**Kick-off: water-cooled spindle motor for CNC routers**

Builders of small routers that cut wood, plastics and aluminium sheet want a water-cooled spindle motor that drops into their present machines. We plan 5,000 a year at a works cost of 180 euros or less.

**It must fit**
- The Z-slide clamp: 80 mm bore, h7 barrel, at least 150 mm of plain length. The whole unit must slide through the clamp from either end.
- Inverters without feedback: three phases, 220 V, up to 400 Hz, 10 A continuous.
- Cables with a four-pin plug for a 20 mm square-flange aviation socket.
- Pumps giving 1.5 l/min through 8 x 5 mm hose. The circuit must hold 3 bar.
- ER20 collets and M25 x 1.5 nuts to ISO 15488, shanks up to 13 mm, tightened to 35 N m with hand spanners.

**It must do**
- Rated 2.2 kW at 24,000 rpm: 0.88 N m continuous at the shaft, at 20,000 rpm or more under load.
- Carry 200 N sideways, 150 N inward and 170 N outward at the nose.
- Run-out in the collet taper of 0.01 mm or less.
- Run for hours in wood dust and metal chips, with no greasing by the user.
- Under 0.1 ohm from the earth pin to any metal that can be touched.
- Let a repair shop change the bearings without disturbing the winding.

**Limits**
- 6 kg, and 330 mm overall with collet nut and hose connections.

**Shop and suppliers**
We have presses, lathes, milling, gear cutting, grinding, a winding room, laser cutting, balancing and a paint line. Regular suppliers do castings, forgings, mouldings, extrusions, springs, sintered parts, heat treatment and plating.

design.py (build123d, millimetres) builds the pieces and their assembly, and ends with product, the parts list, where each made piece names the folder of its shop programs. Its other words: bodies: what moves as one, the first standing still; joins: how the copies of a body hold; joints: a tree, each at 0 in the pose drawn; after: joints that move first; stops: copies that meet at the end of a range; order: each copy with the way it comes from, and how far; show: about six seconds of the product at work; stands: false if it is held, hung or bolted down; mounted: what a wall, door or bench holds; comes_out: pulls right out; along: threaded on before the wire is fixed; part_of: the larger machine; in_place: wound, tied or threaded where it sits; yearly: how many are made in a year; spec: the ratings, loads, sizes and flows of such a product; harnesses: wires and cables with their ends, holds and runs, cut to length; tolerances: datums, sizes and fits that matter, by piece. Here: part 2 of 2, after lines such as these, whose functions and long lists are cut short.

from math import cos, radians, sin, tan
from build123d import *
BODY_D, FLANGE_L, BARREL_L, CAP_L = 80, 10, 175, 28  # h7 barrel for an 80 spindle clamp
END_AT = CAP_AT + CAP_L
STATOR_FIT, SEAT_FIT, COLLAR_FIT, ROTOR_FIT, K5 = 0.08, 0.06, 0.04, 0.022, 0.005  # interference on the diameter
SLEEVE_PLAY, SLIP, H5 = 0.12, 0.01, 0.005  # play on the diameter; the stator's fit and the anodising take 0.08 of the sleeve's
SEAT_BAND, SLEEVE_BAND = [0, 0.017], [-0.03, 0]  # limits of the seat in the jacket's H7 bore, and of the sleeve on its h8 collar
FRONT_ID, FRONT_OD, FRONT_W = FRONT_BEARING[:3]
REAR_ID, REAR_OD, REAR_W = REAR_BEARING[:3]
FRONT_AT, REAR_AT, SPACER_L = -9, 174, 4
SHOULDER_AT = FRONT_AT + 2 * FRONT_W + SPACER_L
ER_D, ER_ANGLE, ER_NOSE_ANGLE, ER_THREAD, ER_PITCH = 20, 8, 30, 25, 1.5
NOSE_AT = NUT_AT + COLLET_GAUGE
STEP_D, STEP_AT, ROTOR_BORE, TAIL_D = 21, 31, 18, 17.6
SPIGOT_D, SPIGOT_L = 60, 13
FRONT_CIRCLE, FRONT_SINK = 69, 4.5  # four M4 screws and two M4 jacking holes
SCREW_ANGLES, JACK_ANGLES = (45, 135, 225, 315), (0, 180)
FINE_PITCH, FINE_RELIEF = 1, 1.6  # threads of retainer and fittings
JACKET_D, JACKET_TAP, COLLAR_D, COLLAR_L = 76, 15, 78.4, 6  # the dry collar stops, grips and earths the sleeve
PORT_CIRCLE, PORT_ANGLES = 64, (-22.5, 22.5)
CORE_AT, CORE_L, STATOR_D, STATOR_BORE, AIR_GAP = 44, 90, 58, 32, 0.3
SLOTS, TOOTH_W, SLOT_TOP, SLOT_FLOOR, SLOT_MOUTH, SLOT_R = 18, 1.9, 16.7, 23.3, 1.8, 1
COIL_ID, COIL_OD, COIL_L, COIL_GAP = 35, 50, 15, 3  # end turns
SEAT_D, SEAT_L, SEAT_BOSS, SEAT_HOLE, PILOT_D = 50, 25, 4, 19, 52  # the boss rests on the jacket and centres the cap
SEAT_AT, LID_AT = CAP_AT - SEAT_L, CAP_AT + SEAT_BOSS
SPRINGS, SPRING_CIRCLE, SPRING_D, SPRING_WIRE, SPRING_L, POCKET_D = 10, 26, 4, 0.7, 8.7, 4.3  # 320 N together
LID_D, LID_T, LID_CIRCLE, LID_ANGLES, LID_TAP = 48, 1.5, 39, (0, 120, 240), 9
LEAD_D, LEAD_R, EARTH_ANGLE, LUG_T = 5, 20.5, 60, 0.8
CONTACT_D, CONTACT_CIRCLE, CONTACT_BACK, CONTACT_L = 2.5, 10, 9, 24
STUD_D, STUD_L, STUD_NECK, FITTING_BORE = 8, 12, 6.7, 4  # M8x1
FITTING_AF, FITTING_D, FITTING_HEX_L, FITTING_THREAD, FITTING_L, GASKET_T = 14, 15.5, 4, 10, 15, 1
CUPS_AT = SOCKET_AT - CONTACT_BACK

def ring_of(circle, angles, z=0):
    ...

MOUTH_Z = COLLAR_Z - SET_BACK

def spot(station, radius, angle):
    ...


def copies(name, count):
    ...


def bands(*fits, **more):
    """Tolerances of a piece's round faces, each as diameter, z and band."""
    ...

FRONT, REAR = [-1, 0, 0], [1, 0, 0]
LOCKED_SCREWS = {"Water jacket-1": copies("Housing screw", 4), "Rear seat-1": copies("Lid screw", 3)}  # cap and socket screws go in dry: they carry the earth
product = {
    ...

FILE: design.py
    "tolerances": {  # the P4 bearings' seats, and the tight fits that carry torque and earth
        "Shaft": bands((FRONT_ID + K5, SHOULDER_AT - FRONT_W, "js5"), (ROTOR_BORE + ROTOR_FIT, CORE_AT + CORE_L / 2, "js6"), (REAR_ID + K5, REAR_AT + REAR_W / 2, "js5")),
        "Rotor core": bands((ROTOR_BORE, CORE_L / 2, "JS6")),
        "Front housing": bands((FRONT_OD + H5, SHOULDER_AT - FRONT_W, "JS5"),
                               datums=[[0, FRONT_CIRCLE / 2, FLANGE_L], [(SPIGOT_D - SLIP) / 2, 0, FLANGE_L + SPIGOT_L / 2], ring_of(FRONT_CIRCLE, SCREW_ANGLES, FLANGE_L - 1)[0]]),
        "Rear seat": bands((SEAT_D + SEAT_FIT, SEAT_L / 2, SEAT_BAND)),
        "Sleeve": bands((COLLAR_D, MOUTH_Z + COLLAR_L / 2, SLEEVE_BAND)),
    },
    "bodies": {
        "frame": ["Water jacket-1"],  # thrust washer and rear outer ring slide a tenth as the shaft warms
        "rotor": ["Shaft-1", "Rotor core-1", "Rotor cage-1", *copies("Front bearing inner ring", 2), "Inner spacer-1", "Locknut-1", "Rear bearing inner ring-1", "Shaft bolt-1"],
        "nut": ["Collet nut-1", "Collet-1"],  # once seated, the collet stays still while the nut turns
        "outlet nut": ["Hose nut-1"],
        "inlet nut": ["Hose nut-2"],
    },
    "joins": [
        ["Stator core-1", "Water jacket-1", "press"], ["Rear seat-1", "Water jacket-1", "press"], ["Rotor core-1", "Shaft-1", "press"],  # shrunk hot
        ["Sleeve-1", "Water jacket-1", "press"], ["Sleeve-1", "Water jacket-1", "glue"],  # cold: pressed on the collar, bedded in epoxy sealant on lands and ribs
        ["Key pin-1", "Water jacket-1", "press"], ["Dust cap-1", "Socket shell-1", "press"],
        *[[ring, "Shaft-1", "press"] for ring in (*copies("Front bearing inner ring", 2), "Rear bearing inner ring-1")],
        ["Rotor cage-1", "Rotor core-1", "overmould"],
        *[[name, "Stator core-1", "glue"] for name in copies("Slot liner", SLOTS)],  # impregnating varnish
        *[[name, "Winding-1", "glue"] for name in copies("Slot liner", SLOTS) + copies("Slot wedge", SLOTS)],  # impregnating varnish
        ["Locknut-1", "Shaft-1", "glue"], ["Shaft bolt-1", "Shaft-1", "glue"], ["Retainer-1", "Front housing-1", "glue"],  # removable thread locker
        *[[screw, piece, "glue"] for piece, screws in LOCKED_SCREWS.items() for screw in screws],  # removable thread locker
        ["Collet-1", "Collet nut-1", "snap"],
        ["Socket insert-1", "Socket shell-1", "press"],  # sold as one unit
    ],
    "joints": [
        {"name": "spindle", "type": "hinge", "on": "frame", "moves": "rotor", "at": spot(0, 0, 0), "axis": FRONT},
        # 0 is a shank of 6 gripped; the slits let the nut go 1060 degrees further, down to a shank of 5
        {"name": "collet nut", "type": "screw", "on": "rotor", "moves": "nut", "at": spot(NOSE_AT, 0, 0), "axis": FRONT, "pitch": ER_PITCH, "range": [0, 2400], "comes_out": True},
        # the hose nuts stand two turns open; run down, their cones squeeze the hose on the bead by a quarter of its wall
        *[{"name": name, "type": "screw", "on": "frame", "moves": name, "at": spot(END_AT, PORT_CIRCLE / 2, angle), "axis": REAR, "pitch": FINE_PITCH, "range": [-720, 1800], "comes_out": True}
          for name, angle in zip(("outlet nut", "inlet nut"), PORT_ANGLES)],
    ],
    "stops": [{"joint": "collet nut", "at": 0, "between": ["Collet-1", "Shaft-1"]}],
    "order": [
        {"put": ["Water jacket-1"]},
        {"group": "stator", "steps": [
            {"put": ["Stator core-1"]},
            {"put": copies("Slot liner", SLOTS), "from": FRONT, "travel": 100},
            {"put": copies("Slot wedge", SLOTS), "from": FRONT, "travel": 100},  # one stroke of the inserter draws in coils and wedges
            {"put": ["Winding-1"], "in_place": "wound"}]},
        {"put": ["@stator"], "from": FRONT, "travel": 150},
        {"put": ["Rear seat-1"], "from": REAR, "travel": 35},  # in the same heat as the stator; the seals go on once the jacket is cold
        {"put": ["Jacket O-ring-1"], "from": FRONT, "travel": 30},
        {"put": ["Jacket O-ring-2"], "from": REAR, "travel": 30},
        {"put": ["Sleeve-1"], "from": FRONT, "travel": 185},
        {"group": "cage rotor", "steps": [{"put": ["Rotor core-1"]}, {"put": ["Rotor cage-1"], "from": REAR, "travel": 110}]},  # as melt
        {"group": "cartridge", "steps": [  # the bearings are pushed on by their inner rings; the housing then slips over rotor and outer rings
            {"put": ["Shaft-1"]},
            {"put": ["@cage rotor"], "from": REAR, "travel": 160},
            {"put": ["Front bearing outer ring-2", "Front bearing inner ring-2"], "from": FRONT, "travel": 80},
            {"put": ["Outer spacer-1", "Inner spacer-1"], "from": FRONT, "travel": 70},
            {"put": ["Front bearing outer ring-1", "Front bearing inner ring-1"], "from": FRONT, "travel": 65},
            {"put": ["Front housing-1"], "from": REAR, "travel": 205},
            {"put": ["Retainer-1"], "from": FRONT, "travel": 50},
            {"put": ["Locknut-1"], "from": FRONT, "travel": 50}]},
        {"put": ["@cartridge"], "from": FRONT, "travel": 185},
        {"put": copies("Housing screw", 4), "from": FRONT, "travel": 40},
        {"put": copies("Preload spring", SPRINGS), "from": REAR, "travel": 35},
        {"put": ["Thrust washer-1"], "from": REAR, "travel": 25},
        {"put": ["Rear bearing outer ring-1", "Rear bearing inner ring-1"], "from": REAR, "travel": 25},
        {"put": ["Shaft bolt-1"], "from": REAR, "travel": 25},
        {"put": ["Bearing lid-1"], "from": REAR, "travel": 15},
        {"put": ["Earth brush-1"], "from": REAR, "travel": 15},
        {"put": ["Earth washer-1"], "from": REAR, "travel": 15},
        {"put": [*copies("Lid screw", 3), "Earth screw-1"], "from": REAR, "travel": 15},
        {"put": [*copies("Port O-ring", 2), "Key pin-1"], "from": REAR, "travel": 15},
        {"put": ["Rear cap-1"], "from": REAR, "travel": 30},
        {"put": copies("Cap washer", 4), "from": REAR, "travel": 15},
        {"put": copies("Cap screw", 4), "from": REAR, "travel": 45},
        {"put": ["Socket gasket-1"], "from": REAR, "travel": 10},
        {"put": ["Socket shell-1", "Socket insert-1"], "from": REAR, "travel": 20},
        {"put": copies("Socket washer", 4), "from": REAR, "travel": 20},
        {"put": copies("Socket screw", 4), "from": REAR, "travel": 30},
        {"put": copies("Sealing ring", 2), "from": REAR, "travel": 25},
        {"put": copies("Hose fitting", 2), "from": REAR, "travel": 30},
        {"put": copies("Hose nut", 2), "from": REAR, "travel": 20},
        {"put": ["Dust cap-1"], "from": REAR, "travel": 25},
        {"group": "chuck", "steps": [{"put": ["Collet nut-1"]}, {"put": ["Collet-1"], "from": REAR, "travel": 25}]},  # the collet is tilted in under the lip
        {"put": ["@chuck"], "from": FRONT, "travel": 30},
    ],
    "show": [{"move": {"collet nut": 1440}, "seconds": 1.2}, {"move": {"collet nut": 0}, "seconds": 1.2}, {"move": {"spindle": 2160}, "seconds": 3.6, "steady": True}],
    "harnesses": [{
        "name": "Motor leads", "after": "Earth screw-1",
        "ends": {
            "coil": {"on": "Winding-1", "by": "lead", "at": spot(CORE_AT + CORE_L + COIL_GAP + COIL_L, LEAD_R, 180), "out": REAR},
            "socket": {"on": "Socket insert-1", "by": "solder", "at": spot(CUPS_AT, 0, 0), "out": FRONT, "amps": 25,
                       "pins": {str(n): spot(CUPS_AT, CONTACT_CIRCLE / 2, 45 + 90 * n) for n in (1, 2, 3, 4)}},
            "earth": {"on": "Earth screw-1", "by": "ring M3", "at": spot(LID_AT + LID_T, LID_CIRCLE / 2, EARTH_ANGLE), "row": REAR,
                      "out": list(Vector(spot(0, 0, 0)) - Vector(spot(0, 1, EARTH_ANGLE + 20)))}},
        "holds": {"lid": {"by": "glue", "on": "Bearing lid-1", "at": spot(LID_AT + LID_T, LEAD_R, 180), "along": REAR}},  # silicone, which also shuts the hole
        "runs": [  # slack lies coiled in the cap, so that the socket can be soldered outside it; the shrink sleeve on each cup is not drawn
            {"via": ["coil", 39, "lid", 70, spot(LID_AT + 11, 20, 205), spot(LID_AT + 10, 19, 250), spot(LID_AT + 7, 15, 300), spot(LID_AT + 7, 6, 330), "socket"], "cover": "yellow braid"},
            ["earth", 80, spot(LID_AT + 4, 14, 300), spot(LID_AT + 8, 20, 335), spot(LID_AT + 9, 20, 15), spot(LID_AT + 8, 12, 45), "socket"]],
        "wires": [["U", "coil.1", "socket.1", "AWG18 PTFE 600 V brown", 8], ["V", "coil.2", "socket.2", "AWG18 PTFE 600 V black", 8],
                  ["W", "coil.3", "socket.3", "AWG18 PTFE 600 V grey", 8], ["PE", "socket.4", "earth.1", "AWG18 PTFE 600 V green-yellow"]]}],
    "spec": {
        "size": [300, BODY_D, BODY_D], "grams": 5250, "volts": 220, "watts": 2200,  # shaft power; three phases at 400 Hz from an inverter that has the fuse and overload trip
        "mates": [["Shaft-1", "ER20 chuck"], ["Collet-1", "ER20 collet"], ["Collet nut-1", "ER20 nut"],
                  ["Shaft-1", "shaft seat 7005"], ["Front housing-1", "housing seat 7005"], ["Shaft-1", "shaft seat 7002"], ["Rear seat-1", "housing seat 7002"]],
        "loads": [{"joint": "spindle", "newton_metres": 0.88}, {"joint": "collet nut", "newton_metres": 35}, {"in": "Sleeve-1", "bar": 3},
                  {"on": "Shaft-1", "newtons": 200, "way": [0, 1, 0], "at": spot(NOSE_AT, 0, 0)}, {"on": "Shaft-1", "newtons": 150, "way": REAR, "at": spot(NOSE_AT, 0, 0)},
                  {"on": "Shaft-1", "newtons": 170, "way": FRONT, "at": spot(NOSE_AT, 0, 0)}],
        "flows": [{"of": "water", "bar": 3, "bore": FITTING_BORE,  # with a corrosion inhibitor
                   "in": spot(END_AT + FITTING_L, PORT_CIRCLE / 2, PORT_ANGLES[1]), "out": spot(END_AT + FITTING_L, PORT_CIRCLE / 2, PORT_ANGLES[0])}]},
    "stands": False,
    "mounted": ["Sleeve-1"],
    "part_of": "CNC router",
}
